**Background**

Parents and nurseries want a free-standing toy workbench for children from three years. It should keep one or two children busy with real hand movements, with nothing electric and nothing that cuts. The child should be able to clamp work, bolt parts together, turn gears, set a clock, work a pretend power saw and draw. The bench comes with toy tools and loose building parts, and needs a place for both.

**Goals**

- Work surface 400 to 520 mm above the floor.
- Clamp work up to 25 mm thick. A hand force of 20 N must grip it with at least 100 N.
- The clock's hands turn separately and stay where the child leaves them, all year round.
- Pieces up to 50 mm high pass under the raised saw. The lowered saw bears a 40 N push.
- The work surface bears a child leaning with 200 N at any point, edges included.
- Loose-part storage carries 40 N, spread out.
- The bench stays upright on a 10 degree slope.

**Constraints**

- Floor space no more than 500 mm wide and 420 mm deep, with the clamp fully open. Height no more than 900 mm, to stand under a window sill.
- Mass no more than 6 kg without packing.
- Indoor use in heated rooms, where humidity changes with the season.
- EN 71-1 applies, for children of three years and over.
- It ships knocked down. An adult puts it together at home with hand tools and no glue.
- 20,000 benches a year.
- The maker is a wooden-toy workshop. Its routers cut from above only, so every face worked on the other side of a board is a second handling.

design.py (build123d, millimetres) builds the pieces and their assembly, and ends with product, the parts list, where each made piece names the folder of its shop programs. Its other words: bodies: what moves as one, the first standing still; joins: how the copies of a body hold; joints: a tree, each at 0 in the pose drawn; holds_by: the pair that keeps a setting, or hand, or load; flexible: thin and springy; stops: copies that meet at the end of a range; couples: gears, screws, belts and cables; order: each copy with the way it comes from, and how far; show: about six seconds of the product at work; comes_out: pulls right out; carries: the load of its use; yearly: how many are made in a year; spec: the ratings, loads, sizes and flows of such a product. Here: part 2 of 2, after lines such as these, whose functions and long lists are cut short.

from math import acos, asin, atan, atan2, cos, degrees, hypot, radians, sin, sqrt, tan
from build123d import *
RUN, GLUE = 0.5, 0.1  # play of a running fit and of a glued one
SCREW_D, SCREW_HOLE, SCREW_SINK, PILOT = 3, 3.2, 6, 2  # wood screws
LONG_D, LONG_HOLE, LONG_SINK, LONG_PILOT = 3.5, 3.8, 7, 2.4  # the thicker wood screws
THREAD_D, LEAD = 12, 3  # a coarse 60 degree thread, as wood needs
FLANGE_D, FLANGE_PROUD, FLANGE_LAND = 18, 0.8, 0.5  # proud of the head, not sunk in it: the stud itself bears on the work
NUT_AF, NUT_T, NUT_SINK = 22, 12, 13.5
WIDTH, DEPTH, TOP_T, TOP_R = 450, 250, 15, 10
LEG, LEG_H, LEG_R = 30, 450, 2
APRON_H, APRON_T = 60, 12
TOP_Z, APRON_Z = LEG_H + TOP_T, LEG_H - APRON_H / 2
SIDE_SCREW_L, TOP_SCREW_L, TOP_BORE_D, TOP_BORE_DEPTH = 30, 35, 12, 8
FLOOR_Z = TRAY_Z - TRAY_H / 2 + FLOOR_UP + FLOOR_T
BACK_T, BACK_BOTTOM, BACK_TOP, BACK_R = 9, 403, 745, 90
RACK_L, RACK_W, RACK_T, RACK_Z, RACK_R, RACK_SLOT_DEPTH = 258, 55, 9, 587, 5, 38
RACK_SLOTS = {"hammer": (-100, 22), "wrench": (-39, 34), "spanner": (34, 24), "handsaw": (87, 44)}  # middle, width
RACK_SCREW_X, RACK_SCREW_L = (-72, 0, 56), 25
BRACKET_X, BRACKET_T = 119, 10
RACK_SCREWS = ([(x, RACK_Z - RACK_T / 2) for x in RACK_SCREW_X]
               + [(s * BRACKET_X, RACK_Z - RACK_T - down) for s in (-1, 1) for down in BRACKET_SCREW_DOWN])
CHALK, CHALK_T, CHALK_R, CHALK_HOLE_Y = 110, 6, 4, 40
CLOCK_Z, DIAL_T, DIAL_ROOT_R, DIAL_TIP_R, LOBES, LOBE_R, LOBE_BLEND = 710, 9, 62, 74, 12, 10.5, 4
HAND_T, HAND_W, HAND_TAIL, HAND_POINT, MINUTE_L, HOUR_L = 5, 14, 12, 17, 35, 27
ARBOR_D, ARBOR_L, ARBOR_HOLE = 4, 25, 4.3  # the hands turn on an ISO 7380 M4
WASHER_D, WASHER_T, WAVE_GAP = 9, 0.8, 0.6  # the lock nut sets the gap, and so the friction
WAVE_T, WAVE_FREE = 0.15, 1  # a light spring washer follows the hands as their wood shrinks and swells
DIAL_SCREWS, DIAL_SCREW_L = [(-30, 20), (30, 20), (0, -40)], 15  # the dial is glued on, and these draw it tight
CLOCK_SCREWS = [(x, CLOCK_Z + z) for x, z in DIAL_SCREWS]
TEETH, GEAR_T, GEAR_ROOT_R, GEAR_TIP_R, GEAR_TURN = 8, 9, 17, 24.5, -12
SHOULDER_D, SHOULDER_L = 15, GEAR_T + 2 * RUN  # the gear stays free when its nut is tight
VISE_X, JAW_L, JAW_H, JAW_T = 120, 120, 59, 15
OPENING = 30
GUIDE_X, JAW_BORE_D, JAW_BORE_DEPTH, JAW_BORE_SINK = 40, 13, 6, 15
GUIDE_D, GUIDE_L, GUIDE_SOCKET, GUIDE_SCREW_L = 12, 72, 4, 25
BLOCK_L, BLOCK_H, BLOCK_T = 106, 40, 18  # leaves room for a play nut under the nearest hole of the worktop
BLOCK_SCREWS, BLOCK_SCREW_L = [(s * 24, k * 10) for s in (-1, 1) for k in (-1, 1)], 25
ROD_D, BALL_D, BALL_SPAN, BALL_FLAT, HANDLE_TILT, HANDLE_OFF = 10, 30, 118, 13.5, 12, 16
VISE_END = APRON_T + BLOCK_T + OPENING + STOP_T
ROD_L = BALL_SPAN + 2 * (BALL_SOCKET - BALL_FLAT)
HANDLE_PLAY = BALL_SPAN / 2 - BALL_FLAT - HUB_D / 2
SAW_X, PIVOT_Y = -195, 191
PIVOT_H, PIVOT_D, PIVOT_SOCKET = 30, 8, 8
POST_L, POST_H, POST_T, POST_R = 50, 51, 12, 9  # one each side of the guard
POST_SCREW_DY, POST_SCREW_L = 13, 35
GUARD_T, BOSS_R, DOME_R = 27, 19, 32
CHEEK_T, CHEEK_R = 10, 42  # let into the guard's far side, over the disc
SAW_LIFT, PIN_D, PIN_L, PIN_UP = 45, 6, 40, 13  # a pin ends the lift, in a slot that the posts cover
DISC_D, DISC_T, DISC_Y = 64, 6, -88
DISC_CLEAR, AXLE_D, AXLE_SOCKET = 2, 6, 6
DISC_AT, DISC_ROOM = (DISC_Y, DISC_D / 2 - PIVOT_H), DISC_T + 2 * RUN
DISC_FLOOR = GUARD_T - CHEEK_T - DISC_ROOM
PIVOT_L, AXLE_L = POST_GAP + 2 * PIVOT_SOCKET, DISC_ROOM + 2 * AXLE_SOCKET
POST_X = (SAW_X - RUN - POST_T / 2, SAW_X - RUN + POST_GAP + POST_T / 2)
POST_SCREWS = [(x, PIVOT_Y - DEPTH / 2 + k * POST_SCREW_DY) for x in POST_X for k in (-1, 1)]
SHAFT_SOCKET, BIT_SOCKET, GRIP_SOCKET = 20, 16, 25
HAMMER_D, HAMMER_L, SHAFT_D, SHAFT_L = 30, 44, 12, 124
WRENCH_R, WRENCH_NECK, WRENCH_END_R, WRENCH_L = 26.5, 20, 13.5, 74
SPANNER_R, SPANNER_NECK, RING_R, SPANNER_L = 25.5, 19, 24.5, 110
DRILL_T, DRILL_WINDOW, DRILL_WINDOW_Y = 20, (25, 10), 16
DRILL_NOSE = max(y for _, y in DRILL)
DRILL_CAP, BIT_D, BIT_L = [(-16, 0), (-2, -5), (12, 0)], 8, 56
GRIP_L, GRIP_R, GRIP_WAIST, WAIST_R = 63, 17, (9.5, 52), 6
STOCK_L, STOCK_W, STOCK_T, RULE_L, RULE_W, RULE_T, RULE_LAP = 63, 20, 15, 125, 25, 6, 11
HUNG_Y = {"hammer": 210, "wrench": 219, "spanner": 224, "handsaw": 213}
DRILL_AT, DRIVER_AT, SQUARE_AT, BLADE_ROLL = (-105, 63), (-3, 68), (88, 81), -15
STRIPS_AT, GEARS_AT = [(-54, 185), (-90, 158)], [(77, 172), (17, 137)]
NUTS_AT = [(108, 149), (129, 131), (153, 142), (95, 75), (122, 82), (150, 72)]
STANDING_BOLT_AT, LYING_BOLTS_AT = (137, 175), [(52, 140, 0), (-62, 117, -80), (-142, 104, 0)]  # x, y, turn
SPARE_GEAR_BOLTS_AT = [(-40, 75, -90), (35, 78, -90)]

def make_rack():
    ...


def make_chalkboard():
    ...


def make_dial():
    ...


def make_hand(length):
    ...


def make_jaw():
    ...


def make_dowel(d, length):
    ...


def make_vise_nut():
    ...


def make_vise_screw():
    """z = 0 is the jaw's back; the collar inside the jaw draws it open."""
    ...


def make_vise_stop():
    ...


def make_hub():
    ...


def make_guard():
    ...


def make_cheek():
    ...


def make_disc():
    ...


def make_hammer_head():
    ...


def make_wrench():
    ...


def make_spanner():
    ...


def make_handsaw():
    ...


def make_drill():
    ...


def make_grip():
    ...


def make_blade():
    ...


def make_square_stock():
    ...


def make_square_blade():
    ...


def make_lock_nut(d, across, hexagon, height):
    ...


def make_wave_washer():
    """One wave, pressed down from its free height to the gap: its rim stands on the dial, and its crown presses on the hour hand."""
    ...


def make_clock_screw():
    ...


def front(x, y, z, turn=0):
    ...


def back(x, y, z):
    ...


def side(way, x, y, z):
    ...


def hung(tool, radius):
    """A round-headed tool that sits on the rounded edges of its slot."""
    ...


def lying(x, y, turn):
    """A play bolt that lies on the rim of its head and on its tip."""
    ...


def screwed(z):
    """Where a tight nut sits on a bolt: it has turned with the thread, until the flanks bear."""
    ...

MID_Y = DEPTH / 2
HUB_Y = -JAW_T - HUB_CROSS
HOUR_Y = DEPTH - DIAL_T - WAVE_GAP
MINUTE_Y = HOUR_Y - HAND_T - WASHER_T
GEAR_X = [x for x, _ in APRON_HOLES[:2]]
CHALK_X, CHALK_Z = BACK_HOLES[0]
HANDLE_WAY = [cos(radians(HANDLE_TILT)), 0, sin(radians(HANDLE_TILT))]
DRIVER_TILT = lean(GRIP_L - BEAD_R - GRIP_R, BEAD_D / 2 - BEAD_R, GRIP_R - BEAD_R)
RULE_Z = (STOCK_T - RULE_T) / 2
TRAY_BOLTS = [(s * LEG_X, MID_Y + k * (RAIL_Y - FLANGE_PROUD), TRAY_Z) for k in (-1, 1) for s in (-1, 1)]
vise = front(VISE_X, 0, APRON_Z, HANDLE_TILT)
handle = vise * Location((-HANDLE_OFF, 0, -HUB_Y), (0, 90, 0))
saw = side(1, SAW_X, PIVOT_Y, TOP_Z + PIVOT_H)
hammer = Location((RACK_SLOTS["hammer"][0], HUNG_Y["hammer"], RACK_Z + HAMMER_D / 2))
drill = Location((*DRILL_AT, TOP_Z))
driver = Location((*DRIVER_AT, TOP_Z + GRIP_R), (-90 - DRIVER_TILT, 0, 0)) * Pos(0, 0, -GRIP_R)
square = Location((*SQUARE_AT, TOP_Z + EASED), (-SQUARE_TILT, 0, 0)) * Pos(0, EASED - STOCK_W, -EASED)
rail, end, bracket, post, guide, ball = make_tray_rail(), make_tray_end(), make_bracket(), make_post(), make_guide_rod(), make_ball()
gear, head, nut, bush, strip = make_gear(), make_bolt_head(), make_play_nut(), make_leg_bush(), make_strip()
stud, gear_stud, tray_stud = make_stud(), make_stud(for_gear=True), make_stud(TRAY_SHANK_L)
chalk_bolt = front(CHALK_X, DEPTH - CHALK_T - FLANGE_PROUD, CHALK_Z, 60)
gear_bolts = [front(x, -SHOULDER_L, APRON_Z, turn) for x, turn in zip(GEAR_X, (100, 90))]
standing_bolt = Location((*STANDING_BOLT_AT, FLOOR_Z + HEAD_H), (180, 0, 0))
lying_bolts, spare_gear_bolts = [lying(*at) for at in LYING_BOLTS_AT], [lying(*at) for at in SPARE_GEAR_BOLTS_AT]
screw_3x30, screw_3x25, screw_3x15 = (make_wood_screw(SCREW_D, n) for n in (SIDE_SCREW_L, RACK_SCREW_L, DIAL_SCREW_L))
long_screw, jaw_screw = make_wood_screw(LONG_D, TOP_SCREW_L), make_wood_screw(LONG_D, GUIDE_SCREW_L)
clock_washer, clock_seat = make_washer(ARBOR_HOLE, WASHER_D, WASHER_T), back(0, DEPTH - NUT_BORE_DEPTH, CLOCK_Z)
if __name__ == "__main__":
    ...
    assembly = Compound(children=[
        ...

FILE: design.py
        Location((0, DEPTH, RACK_Z - RACK_T)) * make_rack(),  # Rack-1
        *[side(1, s * BRACKET_X - BRACKET_T / 2, DEPTH, RACK_Z - RACK_T) * bracket for s in (-1, 1)],  # Bracket
        *[back(x, DEPTH + BACK_T, z) * screw_3x25 for x, z in RACK_SCREWS],  # Rack screw
        front(CHALK_X, DEPTH, CHALK_Z - CHALK_HOLE_Y) * make_chalkboard(),  # Chalkboard-1

        chalk_bolt * stud,  # Play bolt stud-1
        chalk_bolt * head,  # Grey bolt head-5
        chalk_bolt * screwed(-FLANGE_PROUD - CHALK_T - BACK_T - NUT_T) * nut,  # Play nut-1

        front(0, DEPTH, CLOCK_Z) * make_dial(),  # Dial-1
        *[back(x, DEPTH + BACK_T, z) * screw_3x15 for x, z in CLOCK_SCREWS],  # Dial screw
        front(0, HOUR_Y, CLOCK_Z, -90) * make_hand(HOUR_L),  # Hour hand-1
        front(0, MINUTE_Y, CLOCK_Z) * make_hand(MINUTE_L),  # Minute hand-1
        front(0, DEPTH - DIAL_T, CLOCK_Z) * make_wave_washer(),  # Wave washer-1
        front(0, HOUR_Y - HAND_T, CLOCK_Z) * clock_washer,  # Hand washer-1
        front(0, MINUTE_Y - HAND_T, CLOCK_Z) * make_clock_screw(),  # Clock screw-1
        clock_seat * clock_washer,  # Clock washer-1
        clock_seat * Pos(0, 0, WASHER_T) * make_lock_nut(ARBOR_D, 7, 3.2, 5),  # Clock nut-1

        front(GEAR_X[0], -RUN, APRON_Z, GEAR_TURN) * gear,  # Pale gear-1
        front(GEAR_X[1], -RUN, APRON_Z, 180 / TEETH - GEAR_TURN) * gear,  # Dark gear-1
        *[bolt * gear_stud for bolt in gear_bolts],  # Gear bolt stud
        gear_bolts[0] * head,  # Grey bolt head-6
        gear_bolts[1] * head,  # Cream bolt head-1
        *[bolt * screwed(-SHOULDER_L - APRON_T - NUT_T) * nut for bolt in gear_bolts],  # Play nut

        back(VISE_X, APRON_T, APRON_Z) * make_vise_nut(),  # Vise nut-1
        *[back(VISE_X + x, APRON_T + BLOCK_T, APRON_Z + z) * screw_3x25 for x, z in BLOCK_SCREWS],  # Block screw
        front(VISE_X, 0, APRON_Z) * make_jaw(),  # Jaw-1
        *[front(VISE_X + s * GUIDE_X, -GUIDE_SOCKET, APRON_Z) * guide for s in (-1, 1)],  # Guide rod
        *[front(VISE_X + s * GUIDE_X, JAW_BORE_DEPTH - JAW_T, APRON_Z) * jaw_screw for s in (-1, 1)],  # Jaw screw
        vise * make_vise_screw(),  # Vise screw-1
        vise * Pos(0, 0, JAW_T) * make_hub(),  # Hub-1
        front(VISE_X, VISE_END, APRON_Z) * make_vise_stop(),  # Vise stop-1
        handle * Pos(0, 0, -ROD_L / 2) * make_dowel(ROD_D, ROD_L),  # Handle rod-1
        *[handle * Rot(a, 0, 0) * Pos(0, 0, -BALL_SPAN / 2) * ball for a in (0, 180)],  # Ball

        *[side(s, x - s * POST_T / 2, PIVOT_Y, TOP_Z) * post for s, x in zip((1, -1), POST_X)],  # Saw post
        *[Location((x, MID_Y + y, LEG_H), (180, 0, 0)) * long_screw for x, y in POST_SCREWS],  # Post screw
        saw * Pos(0, 0, -RUN - PIVOT_SOCKET) * make_dowel(PIVOT_D, PIVOT_L),  # Saw pivot-1
        saw * Pos(0, PIN_UP, (GUARD_T - PIN_L) / 2) * make_dowel(PIN_D, PIN_L),  # Saw stop pin-1
        saw * make_guard(),  # Saw guard-1
        saw * Pos(0, 0, GUARD_T - CHEEK_T) * make_cheek(),  # Guard cheek-1

        saw * Pos(*DISC_AT, DISC_FLOOR - AXLE_SOCKET) * make_dowel(AXLE_D, AXLE_L),  # Disc axle-1
        saw * Pos(*DISC_AT, DISC_FLOOR + RUN) * make_disc(),  # Saw disc-1

        hammer * Rot(0, 90, 0) * make_hammer_head(),  # Hammer head-1
        hammer * Pos(0, 0, SHAFT_SOCKET - HAMMER_D / 2 - SHAFT_L) * make_dowel(SHAFT_D, SHAFT_L),  # Hammer shaft-1
        hung("wrench", WRENCH_R) * make_wrench(),  # Wrench-1
        hung("spanner", SPANNER_R) * make_spanner(),  # Spanner-1
        front(RACK_SLOTS["handsaw"][0], HUNG_Y["handsaw"], RACK_Z) * make_handsaw(),  # Handsaw-1
        drill * make_drill(),  # Drill-1
        drill * back(0, DRILL_NOSE - BIT_SOCKET, DRILL_T / 2) * make_dowel(BIT_D, BIT_L),  # Drill bit-1
        driver * make_grip(),  # Screwdriver handle-1
        driver * Location((0, 0, GRIP_L - GRIP_SOCKET), (0, 0, BLADE_ROLL)) * make_blade(),  # Screwdriver blade-1
        square * make_square_stock(),  # Square stock-1
        square * Pos(-RULE_LAP, 0, RULE_Z) * make_square_blade(),  # Square blade-1

        *[Location((x, y, FLOOR_Z)) * strip for x, y in STRIPS_AT],  # Strip
        Location((*GEARS_AT[0], FLOOR_Z)) * gear,  # Pale gear-2
        Location((*GEARS_AT[1], FLOOR_Z)) * gear,  # Dark gear-2

        *[Location((x, y, FLOOR_Z)) * nut for x, y in NUTS_AT],  # Play nut
        *[bolt * stud for bolt in (standing_bolt, *lying_bolts)],  # Play bolt stud
        *[bolt * head for bolt in (standing_bolt, *lying_bolts[1:])],  # Grey bolt head
        lying_bolts[0] * head,  # Cream bolt head-2
        *[bolt * gear_stud for bolt in spare_gear_bolts],  # Gear bolt stud
        *[bolt * head for bolt in spare_gear_bolts],  # Cream bolt head
    ])


def copies(name, count, first=1):
    return [f"{name}-{i}" for i in range(first, first + count)]


def made(folder, material, finish, **more):
    return {"folder": folder, "material": material, "finish": finish, **more}


def loose(body, at, way, travel):
    return {"name": body, "type": "slide", "on": "frame", "moves": body, "at": at, "axis": way, "range": [0, travel], "loose": True}


def put(names, way, travel):
    return {"put": [names] if isinstance(names, str) else names, "from": way, "travel": travel}


def screw_on(name, at, way, travel):
    return put(name, way, travel) | {"lead": LEAD, "at": list(at)}


GREY, MID_GREY, PALE, DARK, WHITE, PEACH = (f"{c} paint" for c in ("#c4c7c9", "#a3a7a9", "#d3d6d2", "#76858a", "#f4f3f0", "#ecc3a5"))
SALMON = "#e0906e plastic"
FRONT, BACK, LEFT, RIGHT, ABOVE, BELOW = [0, -1, 0], [0, 1, 0], [-1, 0, 0], [1, 0, 0], [0, 0, 1], [0, 0, -1]
LEGS = copies("Left-hand leg", 2) + copies("Right-hand leg", 2)
FITTED = {  # a bolt's stud and head, its seat, the way out, and the turns until it is free
    **{f"tray bolt {i}": ([f"Tray bolt stud-{i}", f"Grey bolt head-{i}"], at, BACK if at[1] < MID_Y else FRONT, 6) for i, at in enumerate(TRAY_BOLTS, 1)},
    "chalkboard bolt": (["Play bolt stud-1", "Grey bolt head-5"], (CHALK_X, DEPTH - CHALK_T, CHALK_Z), FRONT, 7),
    "left gear bolt": (["Gear bolt stud-1", "Grey bolt head-6"], (GEAR_X[0], -SHOULDER_L, APRON_Z), FRONT, 5),
    "right gear bolt": (["Gear bolt stud-2", "Cream bolt head-1"], (GEAR_X[1], -SHOULDER_L, APRON_Z), FRONT, 5),
}
SPARE = {  # stud and head, its place in the tray, and the way from stud to head
    "standing bolt": (["Play bolt stud-2", "Grey bolt head-7"], (*STANDING_BOLT_AT, FLOOR_Z), BELOW),
    **{f"lying bolt {i}": (parts, (*at[:2], FLOOR_Z), list(Plane(lying(*at)).z_dir)) for i, (at, *parts) in enumerate(zip(
        LYING_BOLTS_AT + SPARE_GEAR_BOLTS_AT, copies("Play bolt stud", 3, 3) + copies("Gear bolt stud", 2, 3),
        ["Cream bolt head-2", *copies("Grey bolt head", 2, 8), *copies("Cream bolt head", 2, 3)]), 1)},
}
BOLTS = {bolt: parts for bolt, (parts, *_) in (FITTED | SPARE).items()}
IN_TRAY = copies("Strip", 2) + ["Pale gear-2", "Dark gear-2"] + copies("Play nut", len(NUTS_AT), 4)
RACKED = {"hammer": ["Hammer head-1", "Hammer shaft-1"], "wrench": ["Wrench-1"], "spanner": ["Spanner-1"], "handsaw": ["Handsaw-1"]}
LAID = {"drill": ["Drill-1", "Drill bit-1"], "screwdriver": ["Screwdriver handle-1", "Screwdriver blade-1"], "square": ["Square stock-1", "Square blade-1"]}
TURNS = 360 * OPENING / LEAD

product = {
    "name": "Wooden play workbench",
    "yearly": 20000,
    "pieces": {
        "Left-hand leg": made("leg_left", "pine", "pine"),
        "Right-hand leg": made("leg_right", "pine", "pine"),
        "Leg bush": made("leg_bush", "beech", "beech"),
        "Foot": made("foot", "ABS", "black plastic"),
        "Worktop": made("worktop", "plywood", "maple"),
        "Front apron": made("front_apron", "plywood", GREY),
        "Rear apron": made("rear_apron", "plywood", GREY),
        "Side apron": made("side_apron", "plywood", GREY),
        "Backboard": made("backboard", "MDF", "#d9dbda paint"),
        "Tray rail": made("tray_rail", "plywood", GREY),
        "Tray end": made("tray_end", "plywood", GREY),
        "Tray floor": made("tray_floor", "MDF", GREY),
        "Rack": made("rack", "plywood", WHITE),
        "Bracket": made("bracket", "pine", "pine"),
        "Wall block": made("wall_block", "pine", "pine"),
        "Chalkboard": made("chalkboard", "plywood", "#101214 paint"),
        "Dial": made("dial", "plywood", PEACH),
        "Hour hand": made("hour_hand", "beech", GREY),
        "Minute hand": made("minute_hand", "beech", GREY),
        "Pale gear": made("gear", "plywood", "#c3ccc7 paint"),
        "Dark gear": made("gear", "plywood", DARK),
        "Grey bolt head": made("bolt_head", "beech", MID_GREY),
        "Cream bolt head": made("bolt_head", "beech", "#dcdad2 paint"),
        "Play bolt stud": made("play_bolt", "ABS", SALMON),
        "Gear bolt stud": made("gear_bolt", "ABS", SALMON),
        "Tray bolt stud": made("tray_bolt", "ABS", SALMON),
        "Play nut": made("play_nut", "beech", "#b3b2ac paint"),
        "Strip": made("strip", "pine", "pine"),
        "Jaw": made("jaw", "pine", "pine"),
        "Guide rod": made("guide_rod", "beech", "beech"),
        "Vise nut": made("vise_nut", "beech", "beech"),
        "Vise screw": made("vise_screw", "beech", "beech"),
        "Vise stop": made("vise_stop", "beech", "beech"),
        "Hub": made("hub", "beech", WHITE),
        "Handle rod": made("handle_rod", "beech", "beech"),
        "Ball": made("ball", "beech", MID_GREY),
        "Saw post": made("saw_post", "plywood", "#e0e2dd paint"),
        "Saw pivot": made("saw_pivot", "beech", "beech"),
        "Saw guard": made("saw_guard", "beech", GREY),
        "Guard cheek": made("guard_cheek", "beech", GREY),
        "Disc axle": made("disc_axle", "beech", "beech"),
        "Saw disc": made("saw_disc", "plywood", "#57524f paint"),
        "Hammer head": made("hammer_head", "beech", WHITE),
        "Hammer shaft": made("hammer_shaft", "beech", "beech"),
        "Wrench": made("wrench", "plywood", MID_GREY),
        "Spanner": made("spanner", "plywood", PALE),
        "Handsaw": made("handsaw", "plywood", PEACH),
        "Drill": made("drill", "beech", MID_GREY),
        "Drill bit": made("drill_bit", "beech", "beech"),
        "Screwdriver handle": made("driver_handle", "beech", WHITE),
        "Screwdriver blade": made("driver_blade", "beech", "beech"),
        "Square stock": made("square_stock", "beech", MID_GREY),
        "Square blade": made("square_blade", "beech", "beech"),
        "Leg bolt": {"bought": "ISO10642 M5x50", "finish": "blackened steel"},
        "Backboard bolt": {"bought": "ISO10642 M5x30", "finish": "blackened steel"},
        "Washer": {"bought": "ISO7089 M5"},
        "Lock nut": {"bought": "ISO7040 M5"},
        "Apron screw": {"bought": f"WOOD {SCREW_D}x{SIDE_SCREW_L}"},
        "Block screw": {"bought": f"WOOD {SCREW_D}x{BLOCK_SCREW_L}"},
        "Post screw": {"bought": f"WOOD {LONG_D}x{POST_SCREW_L}"},
        "Rack screw": {"bought": f"WOOD {SCREW_D}x{RACK_SCREW_L}"},
        "Dial screw": {"bought": f"WOOD {SCREW_D}x{DIAL_SCREW_L}"},
        "Worktop screw": {"bought": f"WOOD {LONG_D}x{TOP_SCREW_L}"},
        "Jaw screw": {"bought": f"WOOD {LONG_D}x{GUIDE_SCREW_L}", "finish": "blackened steel"},
        "Saw stop pin": {"bought": f"ISO2338 {PIN_D}x{PIN_L}"},
        "Clock screw": {"bought": f"ISO7380 M{ARBOR_D}x{ARBOR_L}", "finish": "brass"},
        "Wave washer": {"bought": f"single wave spring washer {ARBOR_HOLE} x {WASHER_D} x {WAVE_T}, free height {WAVE_FREE}",
                        "material": "stainless spring steel 301", "finish": "stainless steel", "flexible": True},
        "Hand washer": {"bought": "PTFE washer M4", "material": "PTFE", "finish": "white plastic"},  # one hand doesn't drag the other
        "Clock washer": {"bought": "ISO7089 M4"},
        "Clock nut": {"bought": "ISO10511 M4"},
    },
    "bodies": {
        "frame": [],
        "jaw": ["Jaw-1", *copies("Guide rod", 2), *copies("Jaw screw", 2)],
        "spindle": ["Vise screw-1", "Hub-1", "Vise stop-1"],
        "handle": ["Handle rod-1", *copies("Ball", 2)],
        "left gear": ["Pale gear-1"],
        "right gear": ["Dark gear-1"],
        "hour hand": ["Hour hand-1"],
        "minute hand": ["Minute hand-1"],
        "guard": ["Saw guard-1", "Guard cheek-1", "Disc axle-1"],
        "disc": ["Saw disc-1"],
        **RACKED, **LAID, **BOLTS,
    },
    "joins": [
        *[[foot, leg, "glue"] for foot, leg in zip(copies("Foot", 4), LEGS)],
        *[[end, rail, "glue"] for end in copies("Tray end", 2) for rail in copies("Tray rail", 2)],
        *[[bracket, "Rack-1", "glue"] for bracket in copies("Bracket", 2)],
        *[[ball, "Handle rod-1", "glue"] for ball in copies("Ball", 2)],
        *[["Saw pivot-1", post, "glue"] for post in copies("Saw post", 2)],
        *[[bush, leg, "glue"] for bush, leg in zip(copies("Leg bush", 4), (LEGS[0], LEGS[2], LEGS[3], LEGS[1]))],
        *[[stud, head, "glue"] for stud, head in BOLTS.values()],
        *[[rod, "Jaw-1", "glue"] for rod in copies("Guide rod", 2)],
        ["Dial-1", "Backboard-1", "glue"],
        *[[block, "Backboard-1", "glue"] for block in copies("Wall block", 2)],
        ["Hub-1", "Vise screw-1", "glue"],
        ["Vise stop-1", "Vise screw-1", "glue"],
        ["Vise nut-1", "Front apron-1", "glue"],
        ["Guard cheek-1", "Saw guard-1", "glue"],
        ["Disc axle-1", "Saw guard-1", "glue"],
        ["Hammer shaft-1", "Hammer head-1", "glue"],
        ["Drill bit-1", "Drill-1", "glue"],
        ["Screwdriver blade-1", "Screwdriver handle-1", "glue"],
        ["Square blade-1", "Square stock-1", "glue"],
        *[[part, "Tray floor-1", "rests"] for part in IN_TRAY],
    ],
    "joints": [
        {"name": "jaw", "type": "slide", "on": "frame", "moves": "jaw", "at": [VISE_X, 0, APRON_Z], "axis": FRONT, "range": [0, OPENING]},
        {"name": "vise", "type": "hinge", "on": "jaw", "moves": "spindle", "at": [VISE_X, 0, APRON_Z], "axis": FRONT, "range": [0, TURNS]},
        {"name": "handle", "type": "slide", "on": "spindle", "moves": "handle", "at": [VISE_X, HUB_Y, APRON_Z], "axis": HANDLE_WAY,
         "range": [HANDLE_OFF - HANDLE_PLAY, HANDLE_OFF + HANDLE_PLAY], "holds_by": "posed"},  # friction keeps it at this slope; steeper, it slides to a ball
        {"name": "left gear", "type": "hinge", "on": "frame", "moves": "left gear", "at": [GEAR_X[0], 0, APRON_Z], "axis": FRONT},
        {"name": "right gear", "type": "hinge", "on": "frame", "moves": "right gear", "at": [GEAR_X[1], 0, APRON_Z], "axis": FRONT},
        {"name": "hours", "type": "hinge", "on": "frame", "moves": "hour hand", "at": [0, HOUR_Y, CLOCK_Z], "axis": BACK,
         "holds_by": ["Wave washer-1", "Hour hand-1"]},
        {"name": "minutes", "type": "hinge", "on": "frame", "moves": "minute hand", "at": [0, MINUTE_Y, CLOCK_Z], "axis": BACK,
         "holds_by": ["Clock screw-1", "Minute hand-1"]},
        {"name": "saw", "type": "hinge", "on": "frame", "moves": "guard", "at": [SAW_X, PIVOT_Y, TOP_Z + PIVOT_H], "axis": LEFT,
         "range": [0, SAW_LIFT], "holds_by": "hand"},
        {"name": "disc", "type": "hinge", "on": "guard", "moves": "disc", "at": [SAW_X, PIVOT_Y + DISC_Y, TOP_Z + DISC_D / 2], "axis": LEFT},
        *[{"name": bolt, "type": "screw", "on": "frame", "moves": bolt, "at": at, "axis": way, "pitch": LEAD, "range": [0, 360 * turns], "comes_out": True}
          for bolt, (_, at, way, turns) in FITTED.items()],
        *[loose(bolt, at, ABOVE, 60) for bolt, (_, at, _) in SPARE.items()],
        *[loose(tool, [RACK_SLOTS[tool][0], DEPTH - RACK_W / 2, RACK_Z], FRONT, 50) for tool in RACKED],
        *[loose(tool, [*at, TOP_Z], [0, -0.8, 0.6], 60) for tool, at in zip(LAID, (DRILL_AT, DRIVER_AT, SQUARE_AT))],  # picked up any way
    ],
    "stops": [
        {"joint": "jaw", "at": 0, "between": ["Jaw-1", "Front apron-1"]},
        {"joint": "jaw", "at": OPENING, "between": ["Vise stop-1", "Vise nut-1"]},
        {"joint": "handle", "at": HANDLE_OFF + HANDLE_PLAY, "between": ["Ball-1", "Hub-1"]},
        {"joint": "handle", "at": HANDLE_OFF - HANDLE_PLAY, "between": ["Ball-2", "Hub-1"]},
        {"joint": "saw", "at": 0, "between": ["Saw disc-1", "Worktop-1"]},
        {"joint": "saw", "at": SAW_LIFT, "between": ["Saw guard-1", "Saw stop pin-1"]},
    ],
    "couples": [
        {"follows": "jaw", "drive": "vise", "ratio": LEAD / 360, "between": ["Vise nut-1", "Vise screw-1"]},
        {"follows": "right gear", "drive": "left gear", "ratio": -1, "between": ["Dark gear-1", "Pale gear-1"]},
    ],
    "order": [
        *[{"group": bolt, "steps": [{"put": [stud]}, put(head, way, 10)]} for bolt, ((stud, head), _, way, *_) in (FITTED | SPARE).items()],
        {"put": LEGS},
        put(copies("Leg bush", 2), BACK, 20), put(copies("Leg bush", 2, 3), FRONT, 20),
        put(copies("Foot", 4), BELOW, 40),
        {"group": "tray", "steps": [
            {"put": ["Tray rail-1"]}, put("Tray floor-1", BACK, 10), put(copies("Tray end", 2), BACK, 170), put("Tray rail-2", BACK, 10)]},
        put("@tray", ABOVE, 330),
        *[screw_on(f"@{bolt}", at, way, 30) for bolt, (_, at, way, _) in FITTED.items() if "tray" in bolt],
        {"group": "jaw", "steps": [{"put": ["Jaw-1"]}, put(copies("Guide rod", 2), BACK, 10), put(copies("Jaw screw", 2), FRONT, 35)]},
        {"group": "vise", "steps": [
            {"put": ["Front apron-1"]}, put("Vise nut-1", BACK, 20), put(copies("Block screw", 4), BACK, 35),
            screw_on("Vise screw-1", (VISE_X, 0, APRON_Z), FRONT, 81), put("Vise stop-1", BACK, 25),
            put("@jaw", FRONT, 80), put("Hub-1", FRONT, 45), put("Handle rod-1", HANDLE_WAY, 100),
            put("Ball-1", [-v for v in HANDLE_WAY], 20), put("Ball-2", HANDLE_WAY, 20)]},
        put("@vise", FRONT, 85),
        put("Rear apron-1", BACK, 20),
        put(copies("Leg bolt", 4), FRONT, 60),
        put(copies("Leg bolt", 4, 5), BACK, 60),
        put(copies("Washer", 4), BACK, 20), put(copies("Lock nut", 4), BACK, 20),
        put(copies("Washer", 4, 5), FRONT, 20), put(copies("Lock nut", 4, 5), FRONT, 20),
        put("Side apron-1", LEFT, 20), put(copies("Apron screw", 4), LEFT, 35),
        put("Side apron-2", RIGHT, 20), put(copies("Apron screw", 4, 5), RIGHT, 35),
        put("Pale gear-1", FRONT, 15), put("Dark gear-1", FRONT, 15),
        put("@left gear bolt", FRONT, 40), put("@right gear bolt", FRONT, 40),
        *[screw_on(nut, (x, 0, APRON_Z), BACK, 18) for nut, x in zip(copies("Play nut", 2, 2), GEAR_X)],
        {"group": "clock", "steps": [
            {"put": ["Dial-1"]}, put("Wave washer-1", FRONT, 10), put("Hour hand-1", FRONT, 10), put("Hand washer-1", FRONT, 10),
            put("Minute hand-1", FRONT, 10), put("Clock screw-1", FRONT, 30), put("Clock washer-1", BACK, 15), put("Clock nut-1", BACK, 15)]},
        {"group": "back", "steps": [
            {"put": ["Backboard-1"]}, put(copies("Wall block", 2), BACK, 10), put("Rack-1", FRONT, 10), put(copies("Bracket", 2), FRONT, 60), put(copies("Rack screw", 7), BACK, 30),
            put("@clock", FRONT, 10), put(copies("Dial screw", len(DIAL_SCREWS)), BACK, 20),
            put("Chalkboard-1", FRONT, 10), put("@chalkboard bolt", FRONT, 40), screw_on("Play nut-1", (CHALK_X, DEPTH, CHALK_Z), BACK, 24)]},
        {"group": "saw", "steps": [
            {"put": ["Saw guard-1"]}, put("Disc axle-1", RIGHT, 25), put("Saw disc-1", RIGHT, 20), put("Guard cheek-1", RIGHT, 15),
            put("Saw pivot-1", LEFT, 40), put("Saw stop pin-1", LEFT, 40), put("Saw post-1", LEFT, 15), put("Saw post-2", RIGHT, 15)]},
        {"group": "top", "steps": [{"put": ["Worktop-1"]}, put("@saw", ABOVE, 20), put(copies("Post screw", 4), BELOW, 35)]},
        put("@top", ABOVE, 20), put(copies("Worktop screw", 4), ABOVE, 50),
        put("@back", BACK, 70), put(copies("Backboard bolt", 4), BACK, 35),
        put(copies("Washer", 4, 9), FRONT, 15), put(copies("Lock nut", 4, 9), FRONT, 15),
        {"group": "hammer", "steps": [{"put": ["Hammer head-1"]}, put("Hammer shaft-1", BELOW, 25)]},
        put("@hammer", FRONT, 40),
        put(["Wrench-1", "Spanner-1", "Handsaw-1"], FRONT, 40),
        put("Drill-1", ABOVE, 30), put("Drill bit-1", BACK, 20),
        {"group": "screwdriver", "steps": [{"put": ["Screwdriver handle-1"]}, put("Screwdriver blade-1", [0, 1, -tan(radians(DRIVER_TILT))], 30)]},
        {"group": "square", "steps": [{"put": ["Square stock-1"]}, put("Square blade-1", RIGHT, 15)]},
        put("@screwdriver", ABOVE, 5), put("@square", ABOVE, 5),
        put(IN_TRAY, ABOVE, 60), *[put(f"@{bolt}", ABOVE, 60) for bolt in SPARE],
    ],
    "show": [
        {"move": {"vise": TURNS * 0.6, "chalkboard bolt": 720}, "seconds": 2},
        {"move": {"left gear": 360, "minutes": 360, "hours": 30, "saw": 40}, "seconds": 1.5},
        {"move": {"disc": 720, "left gear": 540}, "seconds": 0.8},
        {"move": {"vise": 0, "chalkboard bolt": 0, "saw": 0}, "seconds": 2},
    ],
    "carries": [{"on": ["Worktop-1"], "newtons": 250}, {"on": ["Tray floor-1"], "newtons": 50}],
    "spec": {
        "size": [WIDTH, None, CLOCK_Z + DIAL_TIP_R],
        "work": [{"drive": "vise", "by": "hand", "out": "jaw", "travel": OPENING, "newtons": 100}],
        "loads": [{"joint": "vise", "newton_metres": 6}, {"joint": "saw", "newtons": 50}],
    },
}
